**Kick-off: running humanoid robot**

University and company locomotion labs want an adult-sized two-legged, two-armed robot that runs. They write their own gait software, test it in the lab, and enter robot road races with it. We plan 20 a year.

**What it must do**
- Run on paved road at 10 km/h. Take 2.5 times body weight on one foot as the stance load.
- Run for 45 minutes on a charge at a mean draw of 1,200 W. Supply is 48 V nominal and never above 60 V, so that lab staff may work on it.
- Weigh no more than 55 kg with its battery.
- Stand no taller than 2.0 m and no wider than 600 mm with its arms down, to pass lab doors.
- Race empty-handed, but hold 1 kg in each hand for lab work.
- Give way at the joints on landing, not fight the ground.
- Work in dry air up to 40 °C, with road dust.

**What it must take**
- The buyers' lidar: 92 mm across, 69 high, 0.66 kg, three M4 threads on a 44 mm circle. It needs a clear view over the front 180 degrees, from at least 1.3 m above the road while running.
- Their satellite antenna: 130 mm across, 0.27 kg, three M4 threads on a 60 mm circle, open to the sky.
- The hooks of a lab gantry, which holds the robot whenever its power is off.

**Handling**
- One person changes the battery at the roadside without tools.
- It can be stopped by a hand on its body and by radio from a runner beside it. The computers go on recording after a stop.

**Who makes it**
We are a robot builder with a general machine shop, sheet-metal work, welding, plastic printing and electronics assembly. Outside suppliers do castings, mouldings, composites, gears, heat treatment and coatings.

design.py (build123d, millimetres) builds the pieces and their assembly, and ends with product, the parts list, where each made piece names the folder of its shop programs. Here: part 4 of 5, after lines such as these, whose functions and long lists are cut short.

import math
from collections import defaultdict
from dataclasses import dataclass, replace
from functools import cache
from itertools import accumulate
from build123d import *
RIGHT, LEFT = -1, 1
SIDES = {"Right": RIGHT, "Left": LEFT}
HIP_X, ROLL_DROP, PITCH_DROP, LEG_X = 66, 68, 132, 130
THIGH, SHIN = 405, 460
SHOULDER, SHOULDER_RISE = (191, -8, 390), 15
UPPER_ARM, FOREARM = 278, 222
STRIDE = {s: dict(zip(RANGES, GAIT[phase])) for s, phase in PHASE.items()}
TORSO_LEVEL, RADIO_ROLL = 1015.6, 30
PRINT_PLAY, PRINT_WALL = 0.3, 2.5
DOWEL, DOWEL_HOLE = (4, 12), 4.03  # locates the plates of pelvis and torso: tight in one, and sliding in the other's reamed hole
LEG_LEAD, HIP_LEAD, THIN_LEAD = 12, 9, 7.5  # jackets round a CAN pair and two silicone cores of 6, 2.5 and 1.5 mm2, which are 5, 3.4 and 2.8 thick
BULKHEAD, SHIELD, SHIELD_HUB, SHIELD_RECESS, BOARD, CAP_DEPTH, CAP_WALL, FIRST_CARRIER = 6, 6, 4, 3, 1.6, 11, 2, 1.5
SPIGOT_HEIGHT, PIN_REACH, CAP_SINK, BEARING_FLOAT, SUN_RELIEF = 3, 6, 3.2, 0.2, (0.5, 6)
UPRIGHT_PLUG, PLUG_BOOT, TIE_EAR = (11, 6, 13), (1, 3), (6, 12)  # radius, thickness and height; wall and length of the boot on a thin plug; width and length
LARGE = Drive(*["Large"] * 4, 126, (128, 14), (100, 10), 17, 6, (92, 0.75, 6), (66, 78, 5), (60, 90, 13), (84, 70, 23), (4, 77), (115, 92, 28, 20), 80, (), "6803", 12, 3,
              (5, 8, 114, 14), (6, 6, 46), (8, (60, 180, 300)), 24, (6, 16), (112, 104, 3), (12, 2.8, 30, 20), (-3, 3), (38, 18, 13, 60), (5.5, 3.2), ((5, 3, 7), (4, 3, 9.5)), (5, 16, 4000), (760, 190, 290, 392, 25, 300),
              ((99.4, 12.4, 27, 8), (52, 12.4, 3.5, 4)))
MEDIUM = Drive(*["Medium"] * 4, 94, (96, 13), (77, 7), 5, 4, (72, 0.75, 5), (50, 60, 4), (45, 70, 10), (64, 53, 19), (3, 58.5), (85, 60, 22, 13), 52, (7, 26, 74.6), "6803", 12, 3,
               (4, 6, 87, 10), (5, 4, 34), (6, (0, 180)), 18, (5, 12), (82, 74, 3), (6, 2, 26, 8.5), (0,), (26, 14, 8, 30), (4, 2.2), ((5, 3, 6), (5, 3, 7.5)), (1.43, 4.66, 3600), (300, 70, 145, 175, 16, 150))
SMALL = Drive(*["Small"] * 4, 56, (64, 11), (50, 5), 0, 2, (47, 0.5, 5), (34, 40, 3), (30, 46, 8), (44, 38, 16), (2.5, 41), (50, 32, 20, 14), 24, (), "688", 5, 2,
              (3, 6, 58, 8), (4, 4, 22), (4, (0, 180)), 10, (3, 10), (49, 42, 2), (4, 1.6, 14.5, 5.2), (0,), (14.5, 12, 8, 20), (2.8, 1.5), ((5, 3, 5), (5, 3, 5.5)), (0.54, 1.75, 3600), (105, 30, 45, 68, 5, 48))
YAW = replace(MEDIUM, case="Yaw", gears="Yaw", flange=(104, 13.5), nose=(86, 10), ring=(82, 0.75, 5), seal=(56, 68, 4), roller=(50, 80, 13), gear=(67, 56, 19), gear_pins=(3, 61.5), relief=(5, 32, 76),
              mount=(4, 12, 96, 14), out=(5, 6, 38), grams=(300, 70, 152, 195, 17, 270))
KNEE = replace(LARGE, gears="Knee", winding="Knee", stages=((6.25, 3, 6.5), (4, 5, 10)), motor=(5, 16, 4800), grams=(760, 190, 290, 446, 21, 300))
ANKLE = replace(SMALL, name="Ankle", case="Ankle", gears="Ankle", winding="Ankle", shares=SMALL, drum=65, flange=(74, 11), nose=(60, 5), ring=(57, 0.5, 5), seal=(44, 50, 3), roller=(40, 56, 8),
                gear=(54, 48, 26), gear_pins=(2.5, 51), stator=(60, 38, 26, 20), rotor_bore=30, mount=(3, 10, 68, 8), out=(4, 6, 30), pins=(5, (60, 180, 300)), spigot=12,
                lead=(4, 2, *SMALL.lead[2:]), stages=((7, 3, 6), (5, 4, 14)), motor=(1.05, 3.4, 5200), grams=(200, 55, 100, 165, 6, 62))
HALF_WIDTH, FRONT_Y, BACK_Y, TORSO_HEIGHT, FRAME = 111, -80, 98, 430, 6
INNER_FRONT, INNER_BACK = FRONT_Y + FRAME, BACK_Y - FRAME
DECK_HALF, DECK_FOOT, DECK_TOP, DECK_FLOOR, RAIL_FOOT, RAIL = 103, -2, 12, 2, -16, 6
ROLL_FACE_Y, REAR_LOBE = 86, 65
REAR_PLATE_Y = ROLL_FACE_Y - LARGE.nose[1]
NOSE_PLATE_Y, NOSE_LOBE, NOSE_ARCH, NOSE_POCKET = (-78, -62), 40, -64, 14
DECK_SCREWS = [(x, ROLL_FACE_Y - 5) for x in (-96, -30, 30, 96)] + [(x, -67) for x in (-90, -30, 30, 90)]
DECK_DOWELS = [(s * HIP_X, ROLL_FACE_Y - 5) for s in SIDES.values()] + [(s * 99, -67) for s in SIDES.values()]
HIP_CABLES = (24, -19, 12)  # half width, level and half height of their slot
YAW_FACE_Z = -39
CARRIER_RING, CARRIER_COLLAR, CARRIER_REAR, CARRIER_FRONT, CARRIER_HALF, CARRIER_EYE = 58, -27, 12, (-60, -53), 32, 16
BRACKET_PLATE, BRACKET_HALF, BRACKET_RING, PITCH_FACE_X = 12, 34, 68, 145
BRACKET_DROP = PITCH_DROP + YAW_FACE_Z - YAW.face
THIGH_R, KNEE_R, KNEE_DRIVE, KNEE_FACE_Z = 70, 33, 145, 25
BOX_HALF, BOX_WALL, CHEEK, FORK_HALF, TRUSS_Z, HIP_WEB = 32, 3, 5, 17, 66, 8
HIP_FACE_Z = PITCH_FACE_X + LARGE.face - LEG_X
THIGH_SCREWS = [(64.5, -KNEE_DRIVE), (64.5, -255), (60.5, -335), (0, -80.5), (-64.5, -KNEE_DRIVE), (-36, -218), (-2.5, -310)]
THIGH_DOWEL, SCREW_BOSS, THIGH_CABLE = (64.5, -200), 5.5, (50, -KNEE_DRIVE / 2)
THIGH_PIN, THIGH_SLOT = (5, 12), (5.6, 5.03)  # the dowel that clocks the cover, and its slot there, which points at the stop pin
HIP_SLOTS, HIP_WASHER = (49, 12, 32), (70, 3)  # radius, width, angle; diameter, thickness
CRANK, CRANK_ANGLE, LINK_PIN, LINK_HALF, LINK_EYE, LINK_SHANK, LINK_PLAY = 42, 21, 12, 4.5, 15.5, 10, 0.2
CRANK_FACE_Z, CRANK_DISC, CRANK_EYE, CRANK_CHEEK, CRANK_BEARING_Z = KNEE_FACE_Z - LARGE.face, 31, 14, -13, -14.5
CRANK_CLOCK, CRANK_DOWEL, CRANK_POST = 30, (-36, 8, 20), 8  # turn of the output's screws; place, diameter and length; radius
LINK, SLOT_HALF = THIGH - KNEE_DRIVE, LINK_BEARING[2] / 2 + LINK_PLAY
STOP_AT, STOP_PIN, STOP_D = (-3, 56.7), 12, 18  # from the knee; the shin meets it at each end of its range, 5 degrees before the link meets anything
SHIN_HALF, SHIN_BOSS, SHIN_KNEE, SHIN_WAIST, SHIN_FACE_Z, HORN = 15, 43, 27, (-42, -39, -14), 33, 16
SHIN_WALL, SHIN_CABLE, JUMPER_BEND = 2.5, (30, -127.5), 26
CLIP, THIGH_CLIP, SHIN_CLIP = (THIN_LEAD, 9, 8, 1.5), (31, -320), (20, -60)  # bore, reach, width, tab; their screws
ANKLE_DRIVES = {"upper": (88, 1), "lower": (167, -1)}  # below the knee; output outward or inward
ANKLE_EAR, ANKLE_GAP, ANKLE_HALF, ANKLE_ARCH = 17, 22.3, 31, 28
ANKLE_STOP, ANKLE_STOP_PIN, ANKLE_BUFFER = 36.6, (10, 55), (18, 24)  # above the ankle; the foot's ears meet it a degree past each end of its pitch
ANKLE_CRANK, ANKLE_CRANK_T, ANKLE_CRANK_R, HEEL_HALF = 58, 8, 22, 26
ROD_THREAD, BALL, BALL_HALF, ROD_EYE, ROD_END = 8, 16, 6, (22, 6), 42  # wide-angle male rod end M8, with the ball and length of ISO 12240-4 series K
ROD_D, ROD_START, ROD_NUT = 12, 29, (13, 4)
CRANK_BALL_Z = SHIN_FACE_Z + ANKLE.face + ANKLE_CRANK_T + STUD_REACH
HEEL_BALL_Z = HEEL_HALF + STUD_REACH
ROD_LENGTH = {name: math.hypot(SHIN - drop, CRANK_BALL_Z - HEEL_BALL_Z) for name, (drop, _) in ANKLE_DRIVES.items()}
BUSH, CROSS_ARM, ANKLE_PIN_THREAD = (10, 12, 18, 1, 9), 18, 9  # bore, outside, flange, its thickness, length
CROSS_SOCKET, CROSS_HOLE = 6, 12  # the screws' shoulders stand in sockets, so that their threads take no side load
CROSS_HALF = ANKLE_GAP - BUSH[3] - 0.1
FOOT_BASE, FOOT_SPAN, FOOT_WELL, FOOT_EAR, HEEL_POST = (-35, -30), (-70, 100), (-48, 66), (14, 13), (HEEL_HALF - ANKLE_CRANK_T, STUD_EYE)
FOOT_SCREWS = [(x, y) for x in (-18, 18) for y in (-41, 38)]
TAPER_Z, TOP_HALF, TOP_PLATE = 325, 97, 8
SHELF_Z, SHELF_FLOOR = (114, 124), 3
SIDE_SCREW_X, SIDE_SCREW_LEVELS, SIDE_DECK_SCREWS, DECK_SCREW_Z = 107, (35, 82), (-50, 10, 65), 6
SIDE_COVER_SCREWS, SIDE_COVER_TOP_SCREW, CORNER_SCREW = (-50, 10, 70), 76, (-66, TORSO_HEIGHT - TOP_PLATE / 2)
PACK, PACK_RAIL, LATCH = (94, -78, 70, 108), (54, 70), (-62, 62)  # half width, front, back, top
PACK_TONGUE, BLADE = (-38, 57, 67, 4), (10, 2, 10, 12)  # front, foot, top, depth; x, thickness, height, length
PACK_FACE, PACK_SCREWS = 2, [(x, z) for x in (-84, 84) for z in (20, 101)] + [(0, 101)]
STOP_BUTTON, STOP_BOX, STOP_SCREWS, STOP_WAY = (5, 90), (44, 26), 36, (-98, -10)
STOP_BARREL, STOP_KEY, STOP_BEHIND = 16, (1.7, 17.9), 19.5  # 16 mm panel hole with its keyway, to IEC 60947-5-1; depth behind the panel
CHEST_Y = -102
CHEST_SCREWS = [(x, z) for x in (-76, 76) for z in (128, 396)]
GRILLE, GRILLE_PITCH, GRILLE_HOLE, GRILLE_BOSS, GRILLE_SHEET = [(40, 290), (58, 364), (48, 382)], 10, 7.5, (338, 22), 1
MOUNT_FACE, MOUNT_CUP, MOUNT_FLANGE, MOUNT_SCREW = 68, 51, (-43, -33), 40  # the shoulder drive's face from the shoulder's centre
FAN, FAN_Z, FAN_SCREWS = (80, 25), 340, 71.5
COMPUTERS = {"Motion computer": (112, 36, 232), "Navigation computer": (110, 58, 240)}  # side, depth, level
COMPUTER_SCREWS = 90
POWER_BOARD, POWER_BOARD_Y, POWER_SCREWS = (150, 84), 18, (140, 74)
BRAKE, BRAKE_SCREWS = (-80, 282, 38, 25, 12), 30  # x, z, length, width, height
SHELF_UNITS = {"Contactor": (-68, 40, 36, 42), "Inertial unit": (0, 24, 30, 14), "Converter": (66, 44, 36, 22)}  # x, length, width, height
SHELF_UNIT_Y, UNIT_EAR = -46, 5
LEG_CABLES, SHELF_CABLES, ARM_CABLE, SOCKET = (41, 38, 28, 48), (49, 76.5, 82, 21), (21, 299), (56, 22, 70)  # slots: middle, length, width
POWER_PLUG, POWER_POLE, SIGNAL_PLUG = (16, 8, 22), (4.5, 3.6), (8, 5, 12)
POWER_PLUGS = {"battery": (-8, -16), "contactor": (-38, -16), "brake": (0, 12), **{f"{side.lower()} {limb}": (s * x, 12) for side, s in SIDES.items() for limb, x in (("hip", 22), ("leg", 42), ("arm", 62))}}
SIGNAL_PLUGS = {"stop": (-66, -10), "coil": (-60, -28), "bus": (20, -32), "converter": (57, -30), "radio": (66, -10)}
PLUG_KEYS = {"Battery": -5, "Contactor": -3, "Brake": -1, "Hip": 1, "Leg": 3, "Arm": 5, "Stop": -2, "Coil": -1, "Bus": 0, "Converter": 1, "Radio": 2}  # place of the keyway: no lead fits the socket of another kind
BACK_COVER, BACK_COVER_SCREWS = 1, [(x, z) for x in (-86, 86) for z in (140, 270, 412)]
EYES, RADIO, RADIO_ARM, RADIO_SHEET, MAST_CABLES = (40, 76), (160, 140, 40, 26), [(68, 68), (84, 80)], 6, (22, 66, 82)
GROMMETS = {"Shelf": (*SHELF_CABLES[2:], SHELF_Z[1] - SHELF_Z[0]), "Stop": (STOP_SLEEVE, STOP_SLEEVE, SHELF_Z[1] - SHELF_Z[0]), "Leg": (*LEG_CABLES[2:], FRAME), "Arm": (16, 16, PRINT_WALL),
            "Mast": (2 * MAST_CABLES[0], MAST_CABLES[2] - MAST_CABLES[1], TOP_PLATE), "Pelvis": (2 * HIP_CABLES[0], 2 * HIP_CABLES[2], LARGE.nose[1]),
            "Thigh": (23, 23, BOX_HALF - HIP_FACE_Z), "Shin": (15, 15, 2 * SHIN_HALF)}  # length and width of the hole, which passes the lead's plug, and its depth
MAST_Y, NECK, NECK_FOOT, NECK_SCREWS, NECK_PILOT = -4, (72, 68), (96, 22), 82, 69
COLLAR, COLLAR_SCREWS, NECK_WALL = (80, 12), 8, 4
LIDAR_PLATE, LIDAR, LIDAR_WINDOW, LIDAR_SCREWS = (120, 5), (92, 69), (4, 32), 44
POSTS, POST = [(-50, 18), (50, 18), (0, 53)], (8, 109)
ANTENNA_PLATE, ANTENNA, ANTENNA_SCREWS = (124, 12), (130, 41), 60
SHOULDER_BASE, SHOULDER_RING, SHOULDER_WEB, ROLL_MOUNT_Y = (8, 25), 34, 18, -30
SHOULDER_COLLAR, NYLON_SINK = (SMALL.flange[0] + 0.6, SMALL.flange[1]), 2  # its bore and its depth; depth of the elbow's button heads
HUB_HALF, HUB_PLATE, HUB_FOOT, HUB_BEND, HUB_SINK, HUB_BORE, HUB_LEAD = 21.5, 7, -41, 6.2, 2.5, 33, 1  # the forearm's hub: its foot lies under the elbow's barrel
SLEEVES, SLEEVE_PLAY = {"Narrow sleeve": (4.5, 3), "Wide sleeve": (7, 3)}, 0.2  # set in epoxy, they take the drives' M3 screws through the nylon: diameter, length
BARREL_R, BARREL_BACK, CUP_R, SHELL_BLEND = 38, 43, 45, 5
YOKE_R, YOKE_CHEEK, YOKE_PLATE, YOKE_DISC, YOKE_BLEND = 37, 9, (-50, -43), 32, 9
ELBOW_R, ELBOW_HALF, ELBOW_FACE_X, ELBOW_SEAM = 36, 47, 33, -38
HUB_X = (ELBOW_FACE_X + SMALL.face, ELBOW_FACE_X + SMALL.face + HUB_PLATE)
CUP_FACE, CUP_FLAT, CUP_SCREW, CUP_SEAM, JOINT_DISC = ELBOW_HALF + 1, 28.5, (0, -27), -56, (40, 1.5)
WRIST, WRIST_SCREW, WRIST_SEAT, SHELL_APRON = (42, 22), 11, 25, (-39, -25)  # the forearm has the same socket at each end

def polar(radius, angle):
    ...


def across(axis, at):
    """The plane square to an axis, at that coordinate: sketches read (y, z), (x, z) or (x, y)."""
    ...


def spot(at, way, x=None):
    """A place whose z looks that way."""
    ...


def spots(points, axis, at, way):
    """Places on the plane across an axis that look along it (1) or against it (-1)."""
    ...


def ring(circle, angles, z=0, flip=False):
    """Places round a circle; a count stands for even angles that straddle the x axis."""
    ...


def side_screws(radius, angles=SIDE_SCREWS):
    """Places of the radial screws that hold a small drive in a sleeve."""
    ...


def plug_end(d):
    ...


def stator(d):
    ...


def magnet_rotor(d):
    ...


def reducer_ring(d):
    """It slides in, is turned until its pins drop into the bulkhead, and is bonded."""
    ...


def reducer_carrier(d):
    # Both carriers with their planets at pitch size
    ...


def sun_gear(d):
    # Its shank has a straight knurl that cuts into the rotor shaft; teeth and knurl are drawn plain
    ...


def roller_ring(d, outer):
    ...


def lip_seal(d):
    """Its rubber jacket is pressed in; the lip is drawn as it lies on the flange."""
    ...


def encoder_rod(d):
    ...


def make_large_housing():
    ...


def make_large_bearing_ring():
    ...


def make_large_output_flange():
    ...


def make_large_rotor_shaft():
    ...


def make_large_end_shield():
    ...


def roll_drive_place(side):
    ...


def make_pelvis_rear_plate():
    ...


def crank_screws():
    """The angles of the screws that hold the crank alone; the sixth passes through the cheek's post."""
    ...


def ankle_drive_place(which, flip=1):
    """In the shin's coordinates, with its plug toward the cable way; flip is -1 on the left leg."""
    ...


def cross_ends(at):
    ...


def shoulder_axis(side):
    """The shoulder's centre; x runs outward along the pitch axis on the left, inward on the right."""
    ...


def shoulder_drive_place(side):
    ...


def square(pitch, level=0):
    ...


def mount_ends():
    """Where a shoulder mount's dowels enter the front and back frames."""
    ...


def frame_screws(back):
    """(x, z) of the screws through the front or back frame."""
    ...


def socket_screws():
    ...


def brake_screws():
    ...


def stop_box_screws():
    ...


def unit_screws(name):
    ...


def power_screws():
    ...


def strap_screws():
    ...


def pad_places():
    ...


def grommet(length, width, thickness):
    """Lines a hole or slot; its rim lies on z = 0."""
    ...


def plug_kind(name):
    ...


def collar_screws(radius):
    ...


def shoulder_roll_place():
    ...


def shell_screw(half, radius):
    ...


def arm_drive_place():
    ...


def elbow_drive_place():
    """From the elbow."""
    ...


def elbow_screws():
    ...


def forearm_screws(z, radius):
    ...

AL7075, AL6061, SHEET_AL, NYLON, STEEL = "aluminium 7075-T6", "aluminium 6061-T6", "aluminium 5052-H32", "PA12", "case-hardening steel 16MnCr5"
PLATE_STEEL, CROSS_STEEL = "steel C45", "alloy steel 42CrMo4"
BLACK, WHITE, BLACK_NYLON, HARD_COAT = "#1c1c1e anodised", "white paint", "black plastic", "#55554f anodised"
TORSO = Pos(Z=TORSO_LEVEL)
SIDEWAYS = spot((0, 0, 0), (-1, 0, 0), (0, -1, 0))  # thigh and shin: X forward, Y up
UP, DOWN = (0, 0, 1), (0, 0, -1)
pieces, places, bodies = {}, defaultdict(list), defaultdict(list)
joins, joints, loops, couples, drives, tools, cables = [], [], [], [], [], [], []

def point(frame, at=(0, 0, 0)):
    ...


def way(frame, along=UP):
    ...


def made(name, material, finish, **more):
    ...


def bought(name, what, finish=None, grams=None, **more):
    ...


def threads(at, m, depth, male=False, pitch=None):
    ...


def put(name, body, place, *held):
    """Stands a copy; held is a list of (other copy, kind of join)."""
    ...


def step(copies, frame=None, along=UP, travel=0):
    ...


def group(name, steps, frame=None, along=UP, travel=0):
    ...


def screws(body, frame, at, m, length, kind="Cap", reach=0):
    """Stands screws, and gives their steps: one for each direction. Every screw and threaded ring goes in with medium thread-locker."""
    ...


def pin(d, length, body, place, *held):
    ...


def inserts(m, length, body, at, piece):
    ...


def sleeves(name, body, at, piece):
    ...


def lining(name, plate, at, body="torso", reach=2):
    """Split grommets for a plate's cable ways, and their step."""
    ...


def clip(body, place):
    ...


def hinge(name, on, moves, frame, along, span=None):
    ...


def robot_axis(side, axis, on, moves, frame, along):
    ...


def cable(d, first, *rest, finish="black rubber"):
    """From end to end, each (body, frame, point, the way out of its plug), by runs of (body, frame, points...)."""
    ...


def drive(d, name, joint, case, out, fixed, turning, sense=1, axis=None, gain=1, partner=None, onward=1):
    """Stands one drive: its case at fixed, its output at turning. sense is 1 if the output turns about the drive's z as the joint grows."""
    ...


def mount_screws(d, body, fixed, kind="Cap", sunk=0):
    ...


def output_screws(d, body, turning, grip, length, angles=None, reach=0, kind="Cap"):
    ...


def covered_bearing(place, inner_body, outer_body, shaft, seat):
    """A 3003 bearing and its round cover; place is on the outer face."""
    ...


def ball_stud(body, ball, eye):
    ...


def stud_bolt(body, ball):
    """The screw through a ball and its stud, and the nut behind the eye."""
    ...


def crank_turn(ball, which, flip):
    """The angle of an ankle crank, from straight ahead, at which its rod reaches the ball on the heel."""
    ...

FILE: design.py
class Leg:
    """The frames of one leg in the stride, and the steps that build it."""

    def __init__(self, side):
        self.side, self.s, self.flip = side, SIDES[side], -SIDES[side]
        s, angle = self.s, STRIDE[SIDES[side]]
        self.carrier = TORSO * Pos(s * HIP_X, 0, -ROLL_DROP) * Rot(Y=-s * angle["hip roll"])
        self.hip = self.carrier * Rot(Z=s * angle["hip yaw"])
        self.bracket = self.hip * Pos(Z=YAW_FACE_Z - YAW.face) * Rot(Z=90 - 90 * s)
        self.thigh = self.hip * Pos(s * (LEG_X - HIP_X), 0, -PITCH_DROP) * Rot(X=-angle["hip pitch"]) * SIDEWAYS
        self.shin = self.thigh * Pos(Y=-THIGH) * Rot(Z=-angle["knee"])
        self.cross = self.shin * Pos(Y=-SHIN) * SIDEWAYS.inverse() * Rot(X=angle["ankle pitch"])
        self.foot = self.cross * Rot(Y=-s * angle["ankle roll"])
        self.outward, self.inward = (0, 0, self.flip), (0, 0, s)
        self.thigh_clip = self.on_thigh(THIGH_CLIP, BOX_HALF, 1, (-1, 0, 0))
        self.shin_clip = self.shin * spot((*SHIN_CLIP, self.flip * (SHIN_FACE_Z + ANKLE.nose[1])), self.outward, (1, 0, 0))

    def body(self, name):
        return f"{self.side.lower()} {name}"

    def on_thigh(self, at, z, out=1, x=(0, 1, 0)):
        return self.thigh * spot((*at, self.flip * z), (0, 0, self.flip * out), x)

    def roll(self):
        body, fixed = self.body("yaw carrier"), TORSO * roll_drive_place(self.s)
        turning = self.carrier * spot((0, ROLL_FACE_Y, 0), (0, -1, 0), UP)
        joint = robot_axis(self.side, "hip roll", "torso", body, self.carrier, (0, -self.s, 0))
        self.roll_drive = fixed
        unit = drive(LARGE, joint, joint, "torso", body, fixed, turning, self.s)
        carrier = put(made("Yaw carrier", AL7075, BLACK), body, self.carrier)
        self.roll_pin = put(made("Roll pin", CROSS_STEEL, "blackened steel"), body, self.carrier * spot((0, CARRIER_FRONT[0], 0), (0, -1, 0)), (carrier, "press"))
        return [*group(f"{joint} drive", unit, fixed, DOWN, 40), *mount_screws(LARGE, "torso", fixed),
                *group(body, [step(carrier), step(self.roll_pin, turning, UP, 20)], turning, UP, 150), *output_screws(LARGE, body, turning, CARRIER_REAR, 30)]

    def yaw(self):
        case, body = self.body("yaw carrier"), self.body("hip bracket")
        self.yaw_drive = fixed = self.carrier * spot((0, 0, YAW_FACE_Z), DOWN, (-self.s, 0, 0)) * Rot(Z=-60 * self.s)
        joint = robot_axis(self.side, "hip yaw", case, body, self.hip, (0, 0, self.s))
        self.yaw_output = self.bracket * spot((0, 0, YAW.face), DOWN, (1, 0, 0))
        return [*group(f"{joint} drive", drive(YAW, joint, joint, case, body, fixed, self.yaw_output, -self.s), fixed, DOWN, 100), *mount_screws(YAW, case, fixed)]

    def pitch(self):
        case, body = self.body("hip bracket"), self.body("thigh")
        self.pitch_drive = fixed = self.bracket * spot((PITCH_FACE_X - HIP_X, 0, -BRACKET_DROP), (1, 0, 0), (0, self.s, -1))
        self.pitch_output = self.on_thigh((0, 0), HIP_FACE_Z - LARGE.face)
        joint = robot_axis(self.side, "hip pitch", case, body, self.thigh, UP)
        bracket = put(made("Hip bracket", AL7075, BLACK), case, self.bracket)
        unit = drive(LARGE, joint, joint, case, body, fixed, self.pitch_output, self.flip)
        return [step(bracket, self.bracket, DOWN, 30), *output_screws(YAW, case, self.yaw_output, BRACKET_PLATE, 30),
                {"group": f"{joint} drive", "steps": unit}, {"put": [f"@{joint} drive"], "path": [[-(LARGE.face + PIN_REACH + 1) * v for v in way(fixed)], [150 * v for v in way(self.bracket, DOWN)]]}, *mount_screws(LARGE, case, fixed)]

    def ankle(self):
        side, s, flip, shin = self.side, self.s, self.flip, self.body("shin")
        cross_body, foot_body = self.body("ankle cross"), self.body("foot")
        axes = {"upper": robot_axis(side, "ankle pitch", shin, cross_body, self.cross, (1, 0, 0)), "lower": robot_axis(side, "ankle roll", cross_body, foot_body, self.foot, (0, -s, 0))}
        self.shin_copy = put(made(f"{side} shin", AL7075, WHITE), shin, self.shin)
        bush = bought("Flanged bush", "PTFE-lined flanged bush 10 x 12 x 9, flange 18, ISO 3547", "bronze", 3, material="sintered bronze")
        pivot = bought("Shoulder screw", "low-head shoulder screw 10 x 16, M8", "blackened steel", 19, threads=threads([Pos()], 8, ANKLE_PIN_THREAD, True))
        bracket = put(made("Foot bracket", AL7075, BLACK), foot_body, self.foot)
        cross = put(made("Ankle cross", CROSS_STEEL, "blackened steel"), cross_body, self.cross)
        seated = lambda body, frame, ear, ends: [step(put(bush, body, frame * p, (ear, "press")), frame * p, DOWN, 11) for p in ends]
        pinned = lambda ends: [step(put(pivot, cross_body, self.cross * p), self.cross * p, UP, 27) for p in ends]
        shoe_name = "running shoe sole, size 46, foam with rubber tread"
        upper = put(made(f"{side} foot", NYLON, BLACK_NYLON), foot_body, self.foot)
        sole = put(bought(f"{side} shoe sole", f"{side.lower()} {shoe_name}", "white foam", 130, material="foam"), foot_body, self.foot, (upper, "glue"))
        toe = put(bought(f"{side} shoe toe", f"{side.lower()} {shoe_name}", "black rubber", 35, material="rubber"), foot_body, self.foot)
        shod = [step(upper), *inserts(5, 6, foot_body, [self.foot * p for p in spots(FOOT_SCREWS, "z", FOOT_BASE[0], 1)], upper)]
        heels = {which: self.foot * spot((s * out * HEEL_BALL_Z, ANKLE_CRANK, 0), (s * out, 0, 0)) for which, (_, out) in ANKLE_DRIVES.items()}
        foot = [step(bracket), *[ball_stud(foot_body, heel, bracket) for heel in heels.values()], *seated(foot_body, self.foot, bracket, cross_ends(ANKLE_GAP)[1::2]), step(cross, self.foot, UP, 40), *pinned(cross_ends(CROSS_HALF - CROSS_SOCKET)[1::2]),
                *group(f"{foot_body} shoe", shod, self.foot, (0, -1, 0), 240), *screws(foot_body, self.foot, spots(FOOT_SCREWS, "z", FOOT_BASE[1], 1), 5, 10), step([sole, toe], self.foot, DOWN, 50)]
        steps, rods, self.ankle_drives = [step(self.shin_copy), *seated(shin, self.cross, self.shin_copy, cross_ends(ANKLE_GAP)[::2])], [], {}
        steps += [lining("Shin", self.shin_copy, [self.shin * spot((*SHIN_CABLE, flip * SHIN_HALF), self.outward)], shin), *clip(shin, self.shin_clip)]
        stop = self.shin * Pos(Y=ANKLE_STOP - SHIN)
        stop_pin = pin(*ANKLE_STOP_PIN, shin, stop * Pos(Z=-ANKLE_STOP_PIN[1] / 2), (self.shin_copy, "press"))
        sleeve = put(bought("Ankle stop", "polyurethane buffer sleeve 18 x 10 x 24", "black rubber", 10, material="rubber"), shin, stop, (stop_pin, "press"))
        steps += [step(sleeve, stop, (1, 0, 0), 35), step(stop_pin, stop, UP, 60)]
        for which, (drop, out) in ANKLE_DRIVES.items():
            name, rod_body, heel = self.body(f"{which} ankle crank"), self.body(f"{which} ankle rod"), heels[which]
            self.ankle_drives[which] = fixed = self.shin * ankle_drive_place(which, flip)
            turn = crank_turn((self.shin.inverse() * heel).position, which, flip)
            turning = self.shin * spot((0, -drop, flip * out * SHIN_FACE_Z), (0, 0, flip * out), (*polar(1, turn), 0))
            top = turning * Pos(ANKLE_CRANK, 0, CRANK_BALL_Z - SHIN_FACE_Z)
            hinge(name, shin, name, fixed, UP)
            # Both motors turn for either axis, so each axis is rated for the pair, with the levers as they stand at mid-range
            gain = 2 if which == "upper" else 2 * HEEL_BALL_Z / ANKLE_CRANK
            unit = drive(ANKLE, self.body(f"{which} ankle"), name, shin, name, fixed, turning, 1, axes[which], gain, axes["lower" if which == "upper" else "upper"])
            crank = put(made("Ankle crank", AL7075, BLACK), name, turning)
            steps += [*group(f"{name} drive", unit, fixed, DOWN, 60), *mount_screws(ANKLE, shin, fixed),
                      *group(name, [step(crank), ball_stud(name, top, crank)], turning, UP, 10), *output_screws(ANKLE, name, turning, ANKLE_CRANK_T, 20, kind="Button")]
            along = (heel.position - top.position).normalized()
            side_axis = Vector(way(top))
            rod = spot(top.position, along, side_axis - along * side_axis.dot(along))
            link = put(made("Long ankle rod" if which == "upper" else "Short ankle rod", AL7075, BLACK), rod_body, rod)
            eye = "heat-treated steel rod end M8 male, eye 22, wide-angle ball 8 x 12, PTFE-lined, 12 kN static"
            build = [step(link)]
            for end, ball, body in ((rod, top, name), (rod * Pos(Z=ROD_LENGTH[which]) * Rot(X=180), heel, foot_body)):
                parts = [put(bought("Rod end", eye, "blackened steel", 20, threads=threads([Pos(Z=ROD_END)], ROD_THREAD, ROD_END - 16, True)), rod_body, end), put(bought("Rod end ball", eye, "steel", 10), body, ball)]
                nut = put(bought("Thin nut M8", "ISO4035 M8", "blackened steel"), rod_body, end * Pos(Z=ROD_START - ROD_NUT[1]))
                build += group(parts[0].lower(), [step(parts), step(nut, end, UP, 20)], end, DOWN, 20)
            joints.append({"name": rod_body, "type": "ball", "on": name, "moves": rod_body, "at": point(top), "axis": way(top)})
            loops.append({"between": [rod_body, foot_body], "type": "ball", "at": point(heel), "axis": way(heel)})
            rods += [*group(rod_body, build, top, UP, 40), *stud_bolt(name, top), *stud_bolt(foot_body, heel)]
        return [*steps, *group(foot_body, foot, self.cross, DOWN, 50), *pinned(cross_ends(CROSS_HALF - CROSS_SOCKET)[::2]), *rods]

    def knee(self):
        side, thigh, shin, crank_body, link_body = self.side, *(self.body(n) for n in ("thigh", "shin", "knee crank", "knee link"))
        toward = polar(1, 90 - CRANK_ANGLE - STRIDE[self.s]["knee"])
        crank_pin = (CRANK * toward[0], CRANK * toward[1] - KNEE_DRIVE)
        horn_pin, stop = (crank_pin[0], crank_pin[1] - LINK), (STOP_AT[0], STOP_AT[1] - THIGH)
        self.knee_drive = fixed = self.on_thigh((0, -KNEE_DRIVE), KNEE_FACE_Z, -1, (*polar(1, -45), 0))
        arm = self.on_thigh((0, -KNEE_DRIVE), KNEE_FACE_Z, -1, (*toward, 0))
        turning = arm * Rot(Z=CRANK_CLOCK)
        joint = robot_axis(side, "knee", thigh, shin, self.shin, DOWN)
        hinge(crank_body, thigh, crank_body, fixed, UP)
        hinge(link_body, crank_body, link_body, self.on_thigh(crank_pin, 0), UP)
        loops.append({"between": [link_body, shin], "at": point(self.on_thigh(horn_pin, 0)), "axis": way(self.thigh)})
        frame = put(made(f"{side} thigh frame", AL7075, WHITE), thigh, self.thigh)
        cover = put(made(f"{side} thigh cover", AL7075, WHITE), thigh, self.thigh)
        crank = put(made("Knee crank", AL7075, "aluminium"), crank_body, arm)
        cheek = put(made("Crank cheek", AL7075, "aluminium"), crank_body, arm)
        link = put(made("Knee link", CROSS_STEEL, "blackened steel"), link_body, self.on_thigh(crank_pin, 0, 1, (0, -1, 0)))
        pivot = "maintenance-free spherical plain bearing GE 12, 12 x 22 x 10, PTFE-lined"
        eyes = [[put(bought("Link bearing outer ring", pivot, "steel", 10), link_body, self.on_thigh(p, 0), (link, "press")), put(bought("Link bearing inner ring", pivot, "steel", 7), body, self.on_thigh(p, 0))]
                for p, body in ((crank_pin, crank_body), (horn_pin, shin))]
        lower = self.ankle()
        axle = put(made("Knee pin", STEEL, "steel"), shin, self.shin, (self.shin_copy, "press"))
        lower += [step(axle, self.shin, UP, 60), *group(link_body, [step(link), *[step(rings, self.thigh, UP, 12) for rings in eyes]], self.thigh, (0, 1, 0), 40),
                  step(pin(LINK_PIN, 30, shin, self.on_thigh(horn_pin, -SHIN_HALF), (self.shin_copy, "press")), self.thigh, self.outward, 32)]
        # The needle bearing comes apart: each ring is pressed home on the bench, and the cover slides on without force
        needles = self.on_thigh((0, -KNEE_DRIVE), CRANK_BEARING_Z, -1)
        race = put(bought("Bearing NA4903 inner ring", "needle bearing inner ring IR 17 x 22 x 14, with lead-in", "steel", 16), crank_body, needles, (cheek, "press"))
        cage = put(bought("Bearing NA4903 outer ring", "sealed needle roller bearing without inner ring RNA4903-2RS, 22 x 30 x 14", "steel", 24), thigh, needles, (cover, "press"))
        inward = lambda copies, travel: step(copies, self.thigh, self.inward, travel)
        steps = [step(frame), lining("Thigh", frame, [self.on_thigh(THIGH_CABLE, BOX_HALF)], thigh, 36), *clip(thigh, self.thigh_clip),
                 *group(f"{joint} drive", drive(KNEE, joint, crank_body, thigh, crank_body, fixed, turning, 1, joint, onward=self.flip), fixed, DOWN, 70), *mount_screws(KNEE, thigh, fixed),
                 inward(crank, 50), *output_screws(KNEE, crank_body, arm, CRANK_FACE_Z - SLOT_HALF - 6.2, 20, crank_screws(), 6),
                 inward(pin(*CRANK_DOWEL[1:], crank_body, arm * Pos(CRANK_DOWEL[0], 0, KNEE.face + 0.5), (crank, "press")), 50),
                 inward(pin(LINK_PIN, 26, crank_body, self.on_thigh(crank_pin, CRANK_CHEEK), (crank, "press")), 50),
                 inward(stop_pin := pin(STOP_PIN, 60, thigh, self.on_thigh(stop, -BOX_HALF + 1), (frame, "press")), 62),
                 inward(put(bought("Knee stop", "polyurethane buffer sleeve 18 x 12 x 34", "black rubber", 6, material="rubber"), thigh, self.on_thigh(stop, 0), (stop_pin, "press")), 55),
                 inward(pin(*THIGH_PIN, thigh, self.on_thigh(THIGH_DOWEL, -BOX_HALF), (frame, "press")), 14),
                 *group(shin, lower, self.thigh, self.inward, 120), *group(f"{crank_body} cheek", [step(cheek), inward(race, 18)], self.thigh, self.inward, 50),
                 *output_screws(KNEE, crank_body, arm, CRANK_FACE_Z - CRANK_CHEEK - 6, 40, (180,), 6),
                 *group(f"{thigh} cover", [step(cover), step(cage, self.thigh, self.outward, 18)], self.thigh, self.inward, 30),
                 *screws(thigh, Pos(), [self.on_thigh(p, -BOX_HALF, -1) for p in THIGH_SCREWS], 4, 12, "Button")]
        # Both bearings go in before their covers, so that an anvil backs the pin's far end
        outer, inner = (covered_bearing(self.on_thigh((0, -THIGH), out * BOX_HALF, out), shin, thigh, axle, seat) for out, seat in ((1, frame), (-1, cover)))
        steps += [outer[0], inner[0], *outer[1:], *inner[1:]]
        washer = put(made("Hip washer", PLATE_STEEL, "#6f7040 paint"), thigh, self.pitch_output * Pos(Z=LARGE.face + HIP_WEB))
        return [*group(thigh, steps, self.thigh, self.outward, 250), step(washer, self.pitch_output, UP, 40), *output_screws(LARGE, thigh, self.pitch_output, HIP_WEB + HIP_WASHER[1], 30, reach=20)]


class Arm:
    """The frames of one arm in the stride, and the steps that build it."""

    def __init__(self, side):
        self.side, self.s = side, SIDES[side]
        s, angle = self.s, STRIDE[SIDES[side]]
        self.shoulder = TORSO * shoulder_axis(s) * Rot(X=-angle["shoulder pitch"])
        self.yoke = self.shoulder * Rot(Y=-s * (angle["shoulder roll"] - SHOULDER_RISE))
        self.upper = self.yoke * Rot(Z=s * angle["arm yaw"])
        self.elbow = self.upper * Pos(Z=-UPPER_ARM)
        self.forearm = self.elbow * Rot(X=-angle["elbow"])
        self.bracket = self.shoulder * Rot(Y=90 - 90 * s)
        self.pitch_output = self.bracket * spot((-MOUNT_FACE, 0, 0), (1, 0, 0), (0, 1, 0))

    def body(self, name):
        return f"{self.side.lower()} {name}"

    def mount(self):
        body, place = self.body("shoulder"), TORSO * shoulder_drive_place(self.s)
        joint = robot_axis(self.side, "shoulder pitch", "torso", body, self.shoulder, (-1, 0, 0))
        if self.s == LEFT:  # beyond 90 degrees backward this arm is held out, to pass the radio
            joints[-1]["after"] = {self.body("shoulder roll"): RADIO_ROLL - STRIDE[LEFT]["shoulder roll"]}
        self.pitch_drive = place * Rot(Z=-60 * self.s)
        unit = drive(MEDIUM, joint, joint, "torso", body, self.pitch_drive, self.pitch_output, -self.s)
        mount = put(made("Shoulder mount", AL6061, BLACK), "torso", place)
        steps = [step(mount), *[s for end in mount_ends() for s in dowels([shoulder_drive_place(self.s) * end], mount)], *group(f"{joint} drive", unit, place, DOWN, 60), *mount_screws(MEDIUM, "torso", place)]
        return group(f"{body} mount", steps, TORSO, (0, -1, 0), 180)

    def build(self):
        side, s = self.side, self.s
        shoulder, yoke, upper, fore = (self.body(n) for n in ("shoulder", "yoke", "upper arm", "forearm"))
        roll = robot_axis(side, "shoulder roll", shoulder, yoke, self.yoke, (0, -s, 0))
        yaw = robot_axis(side, "arm yaw", yoke, upper, self.upper, (0, 0, s))
        bend = robot_axis(side, "elbow", upper, fore, self.elbow, (-1, 0, 0))
        self.roll_drive, roll_output = self.bracket * shoulder_roll_place(), self.yoke * shoulder_roll_place()
        self.yaw_drive, yaw_output = self.upper * arm_drive_place(), self.yoke * arm_drive_place()
        self.elbow_drive = self.elbow * Rot(Z=90 - 90 * s) * elbow_drive_place()
        forearm_place = self.forearm * Rot(Z=90 - 90 * s)
        elbow_output, wrist = forearm_place * elbow_drive_place(), self.forearm * Pos(Z=-FOREARM)
        cap = made("Joint disc", NYLON, WHITE)
        hand = put(made(f"{side} hand", NYLON, BLACK_NYLON), fore, wrist)
        cup = put(made("Elbow cup", NYLON, WHITE), fore, forearm_place)
        hub = put(made("Forearm hub", AL7075, "aluminium"), fore, forearm_place)
        forearm = put(made("Forearm", NYLON, WHITE), fore, forearm_place)
        nuts = inserts(3, 4, fore, [wrist * p for p in forearm_screws(WRIST_SCREW, WRIST[0] / 2 - 0.3)], hand)
        fastened = lambda z: screws(fore, self.forearm, forearm_screws(z, WRIST_SEAT), 3, 8, "Button", 6)
        sideways = [(HUB_PLATE + PRINT_PLAY) * v for v in way(elbow_output)]
        lower = [step(hub), {"put": [cup], "path": [sideways, [120 * v for v in way(wrist, DOWN)]]}, *screws(fore, forearm_place, spots([CUP_SCREW], "x", HUB_X[1] + JOINT_DISC[1], 1), 3, 8, "Button"),
                 step(forearm, wrist, DOWN, 30), *fastened(CUP_SEAM - WRIST_SCREW),
                 *group(f"{fore} hand", [step(hand), *nuts], wrist, DOWN, 30), *fastened(WRIST_SCREW - FOREARM)]
        tools.append({"on": hand, "at": point(wrist, (-s * 15, 0, -90)), "payload_kg": 1})  # an allowance: it carries nothing in a race
        bracket = put(made("Shoulder bracket", AL7075, WHITE), shoulder, self.bracket)
        fork = put(made("Shoulder yoke", AL7075, WHITE), yoke, self.yoke)
        shell, yaw_screws = put(made(f"{side} upper arm", NYLON, WHITE), upper, self.upper), side_screws(SMALL.drum / 2 + SLEEVES["Wide sleeve"][1])
        arm = [step(shell), *sleeves("Narrow sleeve", upper, [self.elbow_drive * p for p in elbow_screws()], shell),
               *group(f"{bend} drive", drive(SMALL, bend, bend, upper, fore, self.elbow_drive, elbow_output, -s), self.elbow_drive, DOWN, 85), *mount_screws(SMALL, upper, self.elbow_drive, "Button", NYLON_SINK),
               step(put(made("Elbow lid", NYLON, WHITE), upper, self.elbow_drive), self.elbow_drive, DOWN, 60), *screws(upper, self.elbow_drive, side_screws(ELBOW_R - 2, (90, 270)), 3, 12, "Button", 2),
               *group(f"{yaw} drive", drive(SMALL, yaw, yaw, upper, yoke, self.yaw_drive, yaw_output, -s), self.yaw_drive, UP, 70),
               *sleeves("Wide sleeve", upper, [self.yaw_drive * p for p in yaw_screws], shell), *screws(upper, self.yaw_drive, yaw_screws, 3, 8, "Button"),
               step(fork, self.yoke, UP, 10), *output_screws(SMALL, yoke, yaw_output, YOKE_PLATE[1] - YOKE_PLATE[0] - 4.2, 16, reach=4),
               *group(fore, lower, elbow_output, UP, 100), *output_screws(SMALL, fore, elbow_output, HUB_PLATE - HUB_SINK, 16, reach=6, kind="Button"),
               step(put(cap, fore, elbow_output * Pos(Z=SMALL.face + HUB_PLATE), (hub, "glue")), elbow_output, UP, 4)]
        steps = [step(bracket, self.pitch_output, UP, 20), *output_screws(MEDIUM, shoulder, self.pitch_output, SHOULDER_BASE[0], 22),
                 *group(f"{roll} drive", drive(SMALL, roll, roll, shoulder, yoke, self.roll_drive, roll_output, s), self.roll_drive, DOWN, 90), *mount_screws(SMALL, shoulder, self.roll_drive)]
        for name, half in (("upper", 1), ("lower", -1)):
            steps += [step(put(made(f"{side} {name} shoulder shell", NYLON, WHITE), shoulder, self.shoulder), self.shoulder, (0, 0, half), 50), *screws(shoulder, self.shoulder, [shell_screw(half, BARREL_R - 4)], 3, 12, "Button", 4)]
        return [*steps, *group(upper, arm, roll_output, UP, 90), *output_screws(SMALL, yoke, roll_output, YOKE_CHEEK - 5.7, 16, reach=6),
                step(put(cap, yoke, roll_output * Pos(Z=SMALL.face + YOKE_CHEEK - JOINT_DISC[1]), (fork, "glue")), roll_output, UP, 4)]


def fixed(name, place=Pos(), *held):
    return put(name, "torso", TORSO * place, *held)


def torso_screws(at, m, length, kind="Cap", reach=0):
    return screws("torso", TORSO, at, m, length, kind, reach)


def dowels(at, plate):
    return [step([pin(*DOWEL, "torso", TORSO * p * Pos(Z=-DOWEL[1] / 2), (plate, "press")) for p in at], TORSO * at[0], UP, DOWEL[1] / 2 + 2)]


def pelvis(legs):
    rear = fixed(made("Pelvis rear plate", AL7075, BLACK))
    steps = [step(rear), lining("Pelvis", rear, [TORSO * spot((0, REAR_PLATE_Y, HIP_CABLES[1]), (0, -1, 0), (1, 0, 0))])]
    for leg in legs:
        steps += leg.roll()
    for leg in legs:
        steps += leg.yaw()
    plate = fixed(made("Pelvis front plate", AL7075, BLACK))
    steps.append(step(plate, TORSO, (0, -1, 0), 30))
    for leg in legs:
        steps += covered_bearing(TORSO * spot((leg.s * HIP_X, NOSE_PLATE_Y[0], -ROLL_DROP), (0, -1, 0), UP), leg.body("yaw carrier"), "torso", leg.roll_pin, plate)
    steps += dowels(spots(DECK_DOWELS[:2], "z", DECK_FOOT, 1), rear) + dowels(spots(DECK_DOWELS[2:], "z", DECK_FOOT, 1), plate)
    return [*steps, step(fixed(made("Pelvis deck", AL7075, BLACK)), TORSO, UP, 30), *torso_screws(spots(DECK_SCREWS, "z", DECK_TOP - 6, 1), 5, 16, reach=6)]


def on_frame(level, back):
    """Looks into the torso from the front or back frame."""
    return spot((0, INNER_BACK if back else INNER_FRONT, level), (0, -1 if back else 1, 0), (1, 0, 0))

def mast():
    base = Pos(0, MAST_Y, TORSO_HEIGHT)
    plate = base * Pos(Z=NECK[1])
    floor = plate * Pos(Z=LIDAR_PLATE[1])
    roof = floor * Pos(Z=POST[1])
    rim = roof * Pos(Z=ANTENNA_PLATE[1])
    scanner, dish = "spinning lidar, 32 lines, 12 V 10 W, Ethernet", "multi-band satellite antenna 130 mm, 5 V"
    up = lambda copies, travel: step(copies, TORSO, UP, travel)
    top = [step(fixed(made("Antenna plate", AL6061, "#23235f anodised"), roof)),
           up([fixed(bought("Antenna", dish, BLACK_NYLON, 230, threads=threads(ring(ANTENNA_SCREWS, 3, 4 - ANTENNA_PLATE[1], True), 4, 9)), rim), fixed(bought("Antenna radome", dish, "light grey plastic", 40), rim)], 20)]
    posts = [step(fixed(made("Lidar plate", SHEET_AL, "aluminium"), plate)), up([fixed(made("Mast post", AL6061, BLACK), floor * Pos(*p)) for p in POSTS], 5),
             *torso_screws([plate * p for p in spots(POSTS, "z", 0, -1)], 4, 14, "Button"),
             up([fixed(bought("Lidar", scanner, "aluminium", 620, threads=threads(ring(LIDAR_SCREWS, 3, 0, True), 4, 9)), floor), fixed(bought("Lidar window", scanner, "black plastic", 40), floor)], 120),
             step(fixed(made("Mast neck", AL6061, BLACK), base), TORSO, DOWN, 10), *torso_screws([plate * p for p in ring(LIDAR_SCREWS, 3, -NECK_WALL, True)], 4, 16),
             step(fixed(made("Mast foot", AL6061, BLACK), base), TORSO, DOWN, 15), *torso_screws([base * p for p in collar_screws(COLLAR[0] / 2)], 3, 8, "Button"),
             {**top[0], "from": list(UP), "travel": 5}, *torso_screws([roof * p for p in spots(POSTS, "z", 4, 1)], 4, 12, "Button"), top[1],
             *torso_screws([roof * p for p in ring(ANTENNA_SCREWS, 3, 0, True)], 4, 10, "Button")]
    lid = fixed(made("Top plate", AL6061, WHITE))
    return [step(lid), lining("Mast", lid, [TORSO * Pos(0, sum(MAST_CABLES[1:]) / 2, TORSO_HEIGHT)]), *group("mast", posts, TORSO, UP, 10), *torso_screws([base * p for p in ring(NECK_SCREWS, 4, -TOP_PLATE, True)], 4, 16),
            up([fixed(bought("Lifting eye", "eye bolt M6 x 8, 75 kg", "blackened steel", 20, threads=threads([Pos()], 6, TOP_PLATE, True)), Pos(s * EYES[0], EYES[1], TORSO_HEIGHT)) for s in SIDES.values()], 10)]


def stop_radio():
    arm, receiver = Pos(Z=TORSO_HEIGHT), "wireless emergency stop receiver with puck antenna, 48 V"
    return [step(fixed(made("Radio arm", SHEET_AL, WHITE), arm), TORSO, UP, 30), *torso_screws(spots(RADIO_ARM, "z", TORSO_HEIGHT + RADIO_SHEET, 1), 4, 12, "Button"),
            step(fixed(bought("Radio", receiver, BLACK_NYLON, 45, threads=threads([Rot(X=180)], 4, 9)), arm * Pos(*RADIO[:2], RADIO_SHEET)), TORSO, UP, 5),
            *torso_screws([Pos(*RADIO[:2], TORSO_HEIGHT) * Rot(X=180)], 4, 12, "Button")]


def battery():
    pack_threads = threads(spots(PACK_SCREWS + strap_screws(), "y", PACK[1], -1), 4, 9)
    unit = "lithium-ion battery pack 13S4P 21700, 46.8 V 20 Ah, in a hard case, with protection board, thermistor, power button, charge display and shrouded contacts"
    pack = [fixed(bought("Battery pack", unit, "dark grey plastic", 4400, threads=pack_threads)), fixed(bought("Battery display", unit, BLACK_NYLON, 8))]
    front = lambda copy, travel: step(copy, TORSO, (0, -1, 0), travel)
    return [step(pack), front(fixed(made("Battery face", SHEET_AL, WHITE), across("y", PACK[1]).location), 5), *torso_screws(spots(PACK_SCREWS, "y", PACK[1] - PACK_FACE, -1), 4, 8, "Button"),
            front(fixed(bought("Battery strap", "strap handle 172 x 22", BLACK_NYLON, 25, material="PA6")), 5), *torso_screws(spots(strap_screws(), "y", PACK[1] - PACK_FACE - 3, -1), 4, 12, "Button")]


def torso(arms):
    ahead, behind, top = (0, -1, 0), (0, 1, 0), SHELF_Z[1]
    steps = []
    for side, s in SIDES.items():
        plate = [step(fixed(made(f"{side} side plate", AL6061, WHITE)))]
        if s == RIGHT:
            place = spot((-HALF_WIDTH, *STOP_BUTTON), (-1, 0, 0), (0, 1, 0))
            housing_copy = fixed(made("Stop box", NYLON, BLACK_NYLON), place)
            nuts = inserts(3, 4, "torso", [TORSO * place * p for p in ring(STOP_SCREWS, (0, 180), 0, True)], housing_copy)
            button = fixed(bought("Stop button", "one-piece emergency stop button 16 mm, mushroom head 30, 2 NC, 48 V 1 A", "#8c1c24 plastic", 25, threads=threads([Pos(Z=STOP_BOX[1] - 2)], STOP_BARREL, STOP_BEHIND + 1, True, 1)), place)
            nut = fixed(bought("Stop nut", "panel ring nut M16 x 1", BLACK_NYLON, material="PA6", threads=threads([Pos(Z=STOP_BOX[1] - 3)], STOP_BARREL, 6, False, 1)), place)
            plate += [*group("stop box", [step(housing_copy), *nuts, step(button, TORSO * place, UP, 30), step(nut, TORSO * place, DOWN, 26)], TORSO * place, UP, 5),
                      *torso_screws(spots(stop_box_screws(), "x", 3 - HALF_WIDTH, 1), 3, 6, "Button")]
        steps += [*group(f"{side.lower()} wall", plate, TORSO, (s, 0, 0), 20), *torso_screws(spots([(y, DECK_SCREW_Z) for y in SIDE_DECK_SCREWS], "x", s * (HALF_WIDTH - 4.2), s), 4, 12, reach=4)]
    board = fixed(made("Power board", "FR4", "green"), Pos(0, POWER_BOARD_Y, top))
    kinds = ((POWER_PLUGS, "power and CAN connector, upright, 60 V 90 A", "yellow plastic"), (SIGNAL_PLUGS, "latching connector, upright, 60 V 5 A", "white plastic"))
    plugs = [fixed(bought(f"{plug_kind(name)} plug", f"{what}, coding {list(PLUG_KEYS).index(plug_kind(name)) + 1}", finish, material="PA6"), Pos(x, y + POWER_BOARD_Y, top + BOARD), (board, "solder"))
             for at, what, finish in kinds for name, (x, y) in at.items()]  # only the socket halves are soldered
    tray = fixed(made("Shelf", AL6061, "aluminium"))
    shelf = [step(tray), lining("Shelf", tray, [TORSO * Pos(s * SHELF_CABLES[0], SHELF_CABLES[1], top) for s in SIDES.values()]),
             lining("Stop", tray, [TORSO * Pos(*STOP_WAY, top)]), *group("power board", [step(board), step(plugs, TORSO, UP, 5)], TORSO, UP, 5),
             *torso_screws([Pos(x, y + POWER_BOARD_Y, top + BOARD) for x, y in power_screws()], 3, 8)]
    for name, what, grams in (("Contactor", "sealed DC contactor, 100 V 150 A, coil 48 V", 180), ("Inertial unit", "inertial measurement unit, 12 V, serial", 25), ("Converter", "DC converter 48 V to 12 V, 150 W", 110)):
        shelf += [step(fixed(bought(name, what, "dark grey plastic", grams)), TORSO, UP, 5), *torso_screws(spots(unit_screws(name), "z", top + 3, 1), 3, 10)]
    frames = {}
    for back, name, what, grams in ((False, "Motion computer", "x86 real-time computer with four CAN ports, 12 V 35 W", 480), (True, "Navigation computer", "AI computer with satellite receiver, 12 V 60 W", 780)):
        level, face, out = COMPUTERS[name][2], BACK_Y - 3.2 if back else FRONT_Y + 3.2, 1 if back else -1
        frames[back] = [step(fixed(made("Back frame" if back else "Front frame", AL6061, WHITE))),
                        step(fixed(bought(name, what, BLACK, grams, threads=threads(spots(square(COMPUTER_SCREWS), "z", 0, -1), 3, 9)), on_frame(level, back)), TORSO, (0, -out, 0), 5),
                        *torso_screws(spots(square(COMPUTER_SCREWS, level), "y", face, out), 3, 10, reach=3)]
    frames[False] += [step(fixed(bought("Fan", "fan 80 x 25, 12 V 4 W, with M3 inserts", BLACK_NYLON, 85, threads=threads(spots(square(FAN_SCREWS), "z", 0, -1), 3, 9)), on_frame(FAN_Z, False)), TORSO, behind, 5),
                      *torso_screws(spots(square(FAN_SCREWS, FAN_Z), "y", FRONT_Y + 3.2, -1), 3, 10, reach=3)]
    inlet = "blind-mate socket with blade contacts, 60 V 150 A"
    socket = fixed(bought("Battery socket", inlet, "dark grey plastic", 40, threads=threads(spots(socket_screws(), "y", INNER_BACK, 1), 3, 9)))
    frames[True] += [step([socket, *[fixed(bought("Socket blade", inlet, "copper", 2), Pos(X=s * BLADE[0])) for s in SIDES.values()]], TORSO, ahead, 5), *torso_screws(spots(socket_screws(), "y", BACK_Y - 3.2, 1), 3, 10, reach=3),
                     step([fixed(bought("Socket pad", "self-adhesive rubber pad 8 x 3", "black rubber", material="rubber EPDM"), p, (socket, "glue")) for p in pad_places()], TORSO, ahead, 5),
                     step(fixed(bought("Brake resistor", "thick-film brake resistor SOT-227, 1.5 ohm 200 W", BLACK_NYLON, 30)), TORSO, ahead, 5), *torso_screws(spots(brake_screws(), "y", INNER_BACK - 2, -1), 4, 6, "Button", 10)]
    frames[True] += [lining("Leg", "Back frame-1", [TORSO * spot((s * LEG_CABLES[0], BACK_Y, LEG_CABLES[1]), behind, (1, 0, 0)) for s in SIDES.values()])]
    rear = lambda at: torso_screws(spots(at, "y", BACK_Y - 3.2, 1), 3, 10, reach=3)
    at = frame_screws(True)
    steps += [*group("back", frames[True], TORSO, UP, 130), *rear(at[:4]), *torso_screws(spots(at[-3:], "y", BACK_Y, 1), 4, 16, "Button"), *group("shelf", shelf, TORSO, ahead, 180), *rear(at[4:7])]
    for arm, first in zip(arms, (9, 11)):
        steps += [*arm.mount(), *rear(at[first:first + 2])]
    steps += [*group("top", mast(), TORSO, UP, 20), *rear(at[7:9]), *group("front", frames[False], TORSO, ahead, 60), *torso_screws(spots(frame_screws(False), "y", FRONT_Y + 3.2, -1), 3, 10, reach=3)]
    for side, s in SIDES.items():
        place, cover = shoulder_drive_place(s), fixed(made(f"{side} side cover", NYLON, WHITE))
        steps += [step(cover, TORSO * place, UP, 60), lining("Arm", cover, [TORSO * spot((s * HALF_WIDTH, *ARM_CABLE), (s, 0, 0))]),
                  *torso_screws(spots([(y, sum(SHELF_Z) / 2) for y in SIDE_COVER_SCREWS], "x", s * HALF_WIDTH, s) + spots([CORNER_SCREW], "x", s * TOP_HALF, s), 3, 8, "Button"),
                  *torso_screws([place * Pos(SIDE_COVER_TOP_SCREW, 0, MOUNT_FLANGE[1] + 4)], 3, 12, "Button", 10)]
    chest = fixed(made("Chest cover", NYLON, WHITE))
    grille = fixed(made("Chest grille", SHEET_AL, WHITE), across("y", CHEST_Y + GRILLE_SHEET).location, (chest, "glue"))
    plunger = bought("Index plunger", "index plunger M8, pin 5, with knob and rest position", "stainless steel", 14, threads=threads([Pos()], 8, HALF_WIDTH - PACK[0] - 1, True))
    steps += [*group("chest", [step(chest), step(grille, TORSO, ahead, 4)], TORSO, ahead, 10), *torso_screws(spots(CHEST_SCREWS, "y", FRONT_Y - 3, -1), 3, 8, reach=12),
              step(fixed(made("Back cover", SHEET_AL, WHITE), across("y", BACK_Y + BACK_COVER).location), TORSO, behind, 5), *torso_screws(spots(BACK_COVER_SCREWS, "y", BACK_Y + BACK_COVER, 1), 3, 6, "Button"),
              *stop_radio(), *group("battery", battery(), TORSO, ahead, 160)]
    return steps + [step(fixed(plunger, spot((s * HALF_WIDTH, *LATCH), (s, 0, 0))), TORSO, (s, 0, 0), 26) for s in SIDES.values()]


def robot():
    """Stands every copy, and gives the order of assembly."""
    bodies["torso"] = []
    legs, arms = [Leg(side) for side in SIDES], [Arm(side) for side in SIDES]
    order = pelvis(legs)
    for leg in legs:
        order += leg.pitch()
    for leg in legs:
        order += leg.knee()
    order += torso(arms)
    for arm in arms:
        order += arm.build()
    harness(legs, arms)
    return order


def port(d, body, frame, which):
    """Where a lead leaves a drive: by the elbow plug on side -1 or 1, or by a small drive's "straight" or "upright" plug."""
    if d.elbows:
        return body, frame, (plug_end(d) - d.plug_out / 2, which * (d.elbows[1] + d.plug[1] / 2), d.plug_z), (0, which, 0)
    if which == "upright":
        return body, frame, (UPRIGHT_PLUG[0], 0, d.board_top - BOARD - UPRIGHT_PLUG[2]), DOWN
    return body, frame, (plug_end(d), 0, d.plug_z), (1, 0, 0)


def outlet(name, aside=0):
    """Where a lead leaves its plug on the power board."""
    (x, y), height = (POWER_PLUGS[name], POWER_PLUG[2]) if name in POWER_PLUGS else (SIGNAL_PLUGS[name], SIGNAL_PLUG[2])
    return "torso", TORSO, (x + aside, y + POWER_BOARD_Y, SHELF_Z[1] + BOARD + height), UP


def on_torso(*points, s=1):
    return "torso", TORSO, *[(s * x, y, z) for x, y, z in points]


def leg_harness(leg):
    s, flip, side = leg.s, leg.flip, leg.side.lower()
    carrier, bracket, thigh, shin = (leg.body(n) for n in ("yaw carrier", "hip bracket", "thigh", "shin"))
    along = lambda body, frame, *points: (body, frame, *[(x, y, flip * z) for x, y, z in points])
    at_hip = lambda *points: (bracket, leg.hip, *[(s * x, y, z) for x, y, z in points])
    clipped = lambda at, face, toward: [(at[0] + toward * CLIP[1], at[1] + v * CLIP[2] / 2, face + CLIP[0] / 2 + 1) for v in (1, -1)]
    upper, lower = leg.ankle_drives.values()
    hanging = {RIGHT: [(-5, 13, -219), (-10, -23, -234), (-26, -61, -231), (-26, -118, -214)], LEFT: [(-8, 13, -210), (-40, -21, -234), (-42, -39, -272), (-7, -45, -299)]}[s]
    cable(HIP_LEAD, outlet(f"{side} hip"), on_torso((25, 35, 166), (37, 53, 179), (50, 70, 174), (60, 83, 140), (43, 75, 96), (35, 86, 61), (33, 101, 40), (15, 131, 19), (24, 160, 7), s=s),
          port(LARGE, "torso", leg.roll_drive, s))
    cable(THIN_LEAD, port(LARGE, "torso", leg.roll_drive, -s), on_torso((103, 163, 3), (113, 144, 4), (103, 120, 6), (78, 109, 9), (49, 109, 7), (26, 99, -8), (17, 83, -15), (13, 47, -11), (6, 19, -19), (9, -15, -38), s=s),
          port(YAW, carrier, leg.yaw_drive, s))
    cable(LEG_LEAD, outlet(f"{side} leg"), on_torso((44, 21, 188), (58, 28, 217), (79, 51, 228), (98, 78, 210), (83, 79, 128), (56, 77, 97), (48, 87, 56), (42, 106, 34), (25, 112, 7), (7, 87, -19),
                                                    (9, 49, -33), (9, 28, -65), (9, 39, -103), s=s),
          at_hip((-38, 78, -68), (-10, 86, -108), (-4, 79, -141)), port(LARGE, bracket, leg.pitch_drive, s))
    cable(LEG_LEAD, port(LARGE, bracket, leg.pitch_drive, -s), at_hip(*hanging),
          along(thigh, leg.thigh, (76, -100, 0), (54, -76, 22), (41, -72, 65), (61, -97, 102), (78, -127, 107), (77, -158, 106)), port(KNEE, thigh, leg.knee_drive, -flip))
    cable(THIN_LEAD, port(KNEE, thigh, leg.knee_drive, flip), along(thigh, leg.thigh, (16, -225, 98), (14, -266, 50), *clipped(THIGH_CLIP, BOX_HALF, -1), (-1, -374, 47)),
          along(shin, leg.shin, (-5, -8, 58), (26, -40, 43), *clipped(SHIN_CLIP, SHIN_FACE_Z + ANKLE.nose[1], 1), (30, -92, 54), (19, -119, 82), (9, -149, 77)), port(ANKLE, shin, lower, "upright"))
    arch = [(plug_end(ANKLE) + out, 0, ANKLE.plug_z + JUMPER_BEND - rise) for rise, out in (polar(JUMPER_BEND, a) for a in (35, 65, 80))]
    cable(THIN_LEAD, port(ANKLE, shin, lower, "straight"), (shin, lower, *arch), along(shin, leg.shin, (SHIN_CABLE[0] + 2, SHIN_CABLE[1], 0)), (shin, upper, *arch[::-1]), port(ANKLE, shin, upper, "straight"))


def arm_harness(arm):
    s, shoulder, upper = arm.s, arm.body("shoulder"), arm.body("upper arm")
    along = lambda body, frame, *points: (body, frame, *[(s * x, y, z) for x, y, z in points])
    hanging = {RIGHT: [(132, 18, 294), (153, 38, 277), (164, 88, 321)], LEFT: [(136, 29, 296), (161, 23, 239), (170, -17, 239)]}[s]
    cable(THIN_LEAD, outlet(f"{arm.side.lower()} arm"), on_torso((78, 8, 199), (76, -14, 262), (75, -7, 292), s=s), port(MEDIUM, "torso", arm.pitch_drive, -s))
    cable(THIN_LEAD, port(MEDIUM, "torso", arm.pitch_drive, s), on_torso((64, 62, 320), (59, 80, 293), (62, 72, 272), (77, 33, 268), (107, 19, 297), *hanging, s=s),
          along(shoulder, arm.shoulder, (-41, 41, -65), (-53, 33, -28), (-42, 34, -6)), port(SMALL, shoulder, arm.roll_drive, "straight"))
    cable(THIN_LEAD, port(SMALL, shoulder, arm.roll_drive, "upright"), along(shoulder, arm.shoulder, (-13, 80, -16)), along(upper, arm.upper, (-8, 100, -64), (-3, 80, -108)), port(SMALL, upper, arm.yaw_drive, "straight"))
    cable(THIN_LEAD, port(SMALL, upper, arm.yaw_drive, "upright"), along(upper, arm.upper, (8, 8, -160), (2, 2, -192), (-21, 0, -222)), port(SMALL, upper, arm.elbow_drive, "straight"))


def torso_harness():
    end = lambda at, out: ("torso", TORSO, at, out)
    behind, top = (0, 1, 0), SHELF_Z[1]
    back_of = lambda name, dx, z: end((SHELF_UNITS[name][0] + dx, SHELF_UNIT_Y + SHELF_UNITS[name][2] / 2, top + z), behind)
    top_of = lambda name, dx: end((SHELF_UNITS[name][0] + dx, SHELF_UNIT_Y, top + SHELF_UNITS[name][3]), UP)
    (motion, _, motion_z), (navigation, _, navigation_z) = COMPUTERS.values()
    at_motion = lambda s, z: end((s * motion / 2, INNER_FRONT + 12, motion_z + z), (s, 0, 0))
    at_navigation = lambda x: end((x, INNER_BACK - 22, navigation_z + navigation / 2), UP)
    floor, slot = TORSO_HEIGHT + NECK[1] + LIDAR_PLATE[1], sum(MAST_CABLES[1:]) / 2
    for x, colour in ((-POWER_POLE[0], "red"), (POWER_POLE[0], "black")):  # singles of 10 mm2
        cable(6, end((x - 18, 79, SOCKET[2] + SOCKET[1] / 2), UP), on_torso((x - 19, 76, 136), (x - 13, 53, 168), (x - 10, 21, 173)), outlet("battery", x), finish=f"{colour} rubber")
        cable(6, outlet("contactor", x), on_torso((x - 42, -1, 178), (x - 66, -32, 197)), end((x - 74, -52, top + SHELF_UNITS["Contactor"][3]), UP), finish="red rubber")
    cable(3, outlet("coil"), back_of("Contactor", 8, 30))
    cable(5, outlet("brake"), on_torso((-3, 24, 203), (-32, 15, 239), (-74, 40, 250), (-79, 60, 277)), end((BRAKE[0], INNER_BACK - BRAKE[4], BRAKE[1]), (0, -1, 0)))
    cable(3, end((3 + STOP_BEHIND - STOP_BOX[1] - HALF_WIDTH, *STOP_BUTTON), (1, 0, 0)), on_torso((-101, 1, 95), (*STOP_WAY, top - 5), (-92, -6, 148), (-74, 4, 155)), outlet("stop"))
    cable(3, outlet("converter"), on_torso((57, -20, 160), (57, -38, 162)), top_of("Converter", -9))
    cable(4, top_of("Converter", 10), on_torso((77, -54, 185)), at_motion(1, -24))
    cable(4, top_of("Converter", 17), on_torso((88, -30, 200), (90, 14, 240), (84, 54, 249)), end((navigation / 2, INNER_BACK - 22, navigation_z), (1, 0, 0)))
    cable(3, outlet("bus"), on_torso((20, -22, 156), (20, -48, 160)), end((20, INNER_FRONT + 12, motion_z - motion / 2), DOWN))
    cable(3, top_of("Inertial unit", 0), end((0, INNER_FRONT + 12, motion_z - motion / 2), DOWN))
    cable(2, end((0, INNER_FRONT + 12, FAN_Z - FAN[0] / 2), DOWN), end((0, INNER_FRONT + 12, motion_z + motion / 2), UP))
    cable(5, at_motion(-1, 20), on_torso((-80, -40, 252), (-82, 45, 252)), end((-navigation / 2, INNER_BACK - 22, navigation_z + 16), (-1, 0, 0)), finish="blue plastic")
    cable(6, end((-20, MAST_Y + 41.4, floor + 50), (-0.2, 1, 0)), on_torso((-22, 80, floor + 40), (-16, 98, floor - 10), (-11, slot + 2, TORSO_HEIGHT + 12), (-10, slot - 2, 390)), at_navigation(-10))
    cable(4, end((12, MAST_Y, floor + POST[1] + 4), DOWN), on_torso((14, 20, floor + 90), (15, 85, floor + 78), (8, 118, floor + 10), (2, slot + 4, TORSO_HEIGHT + 10), (2, slot - 2, 390)), at_navigation(2))
    cable(3, end((RADIO[0] - 16, RADIO[1] - 12, TORSO_HEIGHT + 16), (-0.8, -0.6, 0)), on_torso((90, 100, TORSO_HEIGHT + 16), (36, 92, TORSO_HEIGHT + 22), (14, slot, TORSO_HEIGHT - 4), (22, 62, 360), (40, 20, 305), (58, -2, 230)), outlet("radio"))


def harness(legs, arms):
    """Each lead runs from plug to plug, is made up on the bench, and passes its holes before their split grommets go in."""
    for leg in legs:
        leg_harness(leg)
    for arm in arms:
        arm_harness(arm)
    torso_harness()


def copies(name, piece):
    return [piece.moved(place) for place in places[name]]


if __name__ == "__main__":
    order = robot()
    assembly = Compound(children=[
        *copies("Pelvis rear plate", make_pelvis_rear_plate()),  # Pelvis rear plate
        *copies("Pelvis grommet", grommet(*GROMMETS["Pelvis"])),  # Pelvis grommet
        *copies("Large housing", make_large_housing()),  # Large housing
        *copies("Large stator", stator(LARGE)),  # Large stator
        *copies("Large rotor shaft", make_large_rotor_shaft()),  # Large rotor shaft
        *copies("Large magnet rotor", magnet_rotor(LARGE)),  # Large magnet rotor
        *copies("Large end shield", make_large_end_shield()),  # Large end shield
        *copies("Large reducer ring", reducer_ring(LARGE)),  # Large reducer ring
        *copies("Large reducer carrier", reducer_carrier(LARGE)),  # Large reducer carrier
        *copies("Large sun gear", sun_gear(LARGE)),  # Large sun gear
        *copies("Large output flange", make_large_output_flange()),  # Large output flange
        *copies("Large roller bearing outer ring", roller_ring(LARGE, True)),  # Large roller bearing outer ring
        *copies("Large roller bearing inner ring", roller_ring(LARGE, False)),  # Large roller bearing inner ring
        *copies("Large bearing ring", make_large_bearing_ring()),  # Large bearing ring
        *copies("Large lip seal", lip_seal(LARGE)),  # Large lip seal
        *copies("Large encoder rod", encoder_rod(LARGE)),  # Large encoder rod
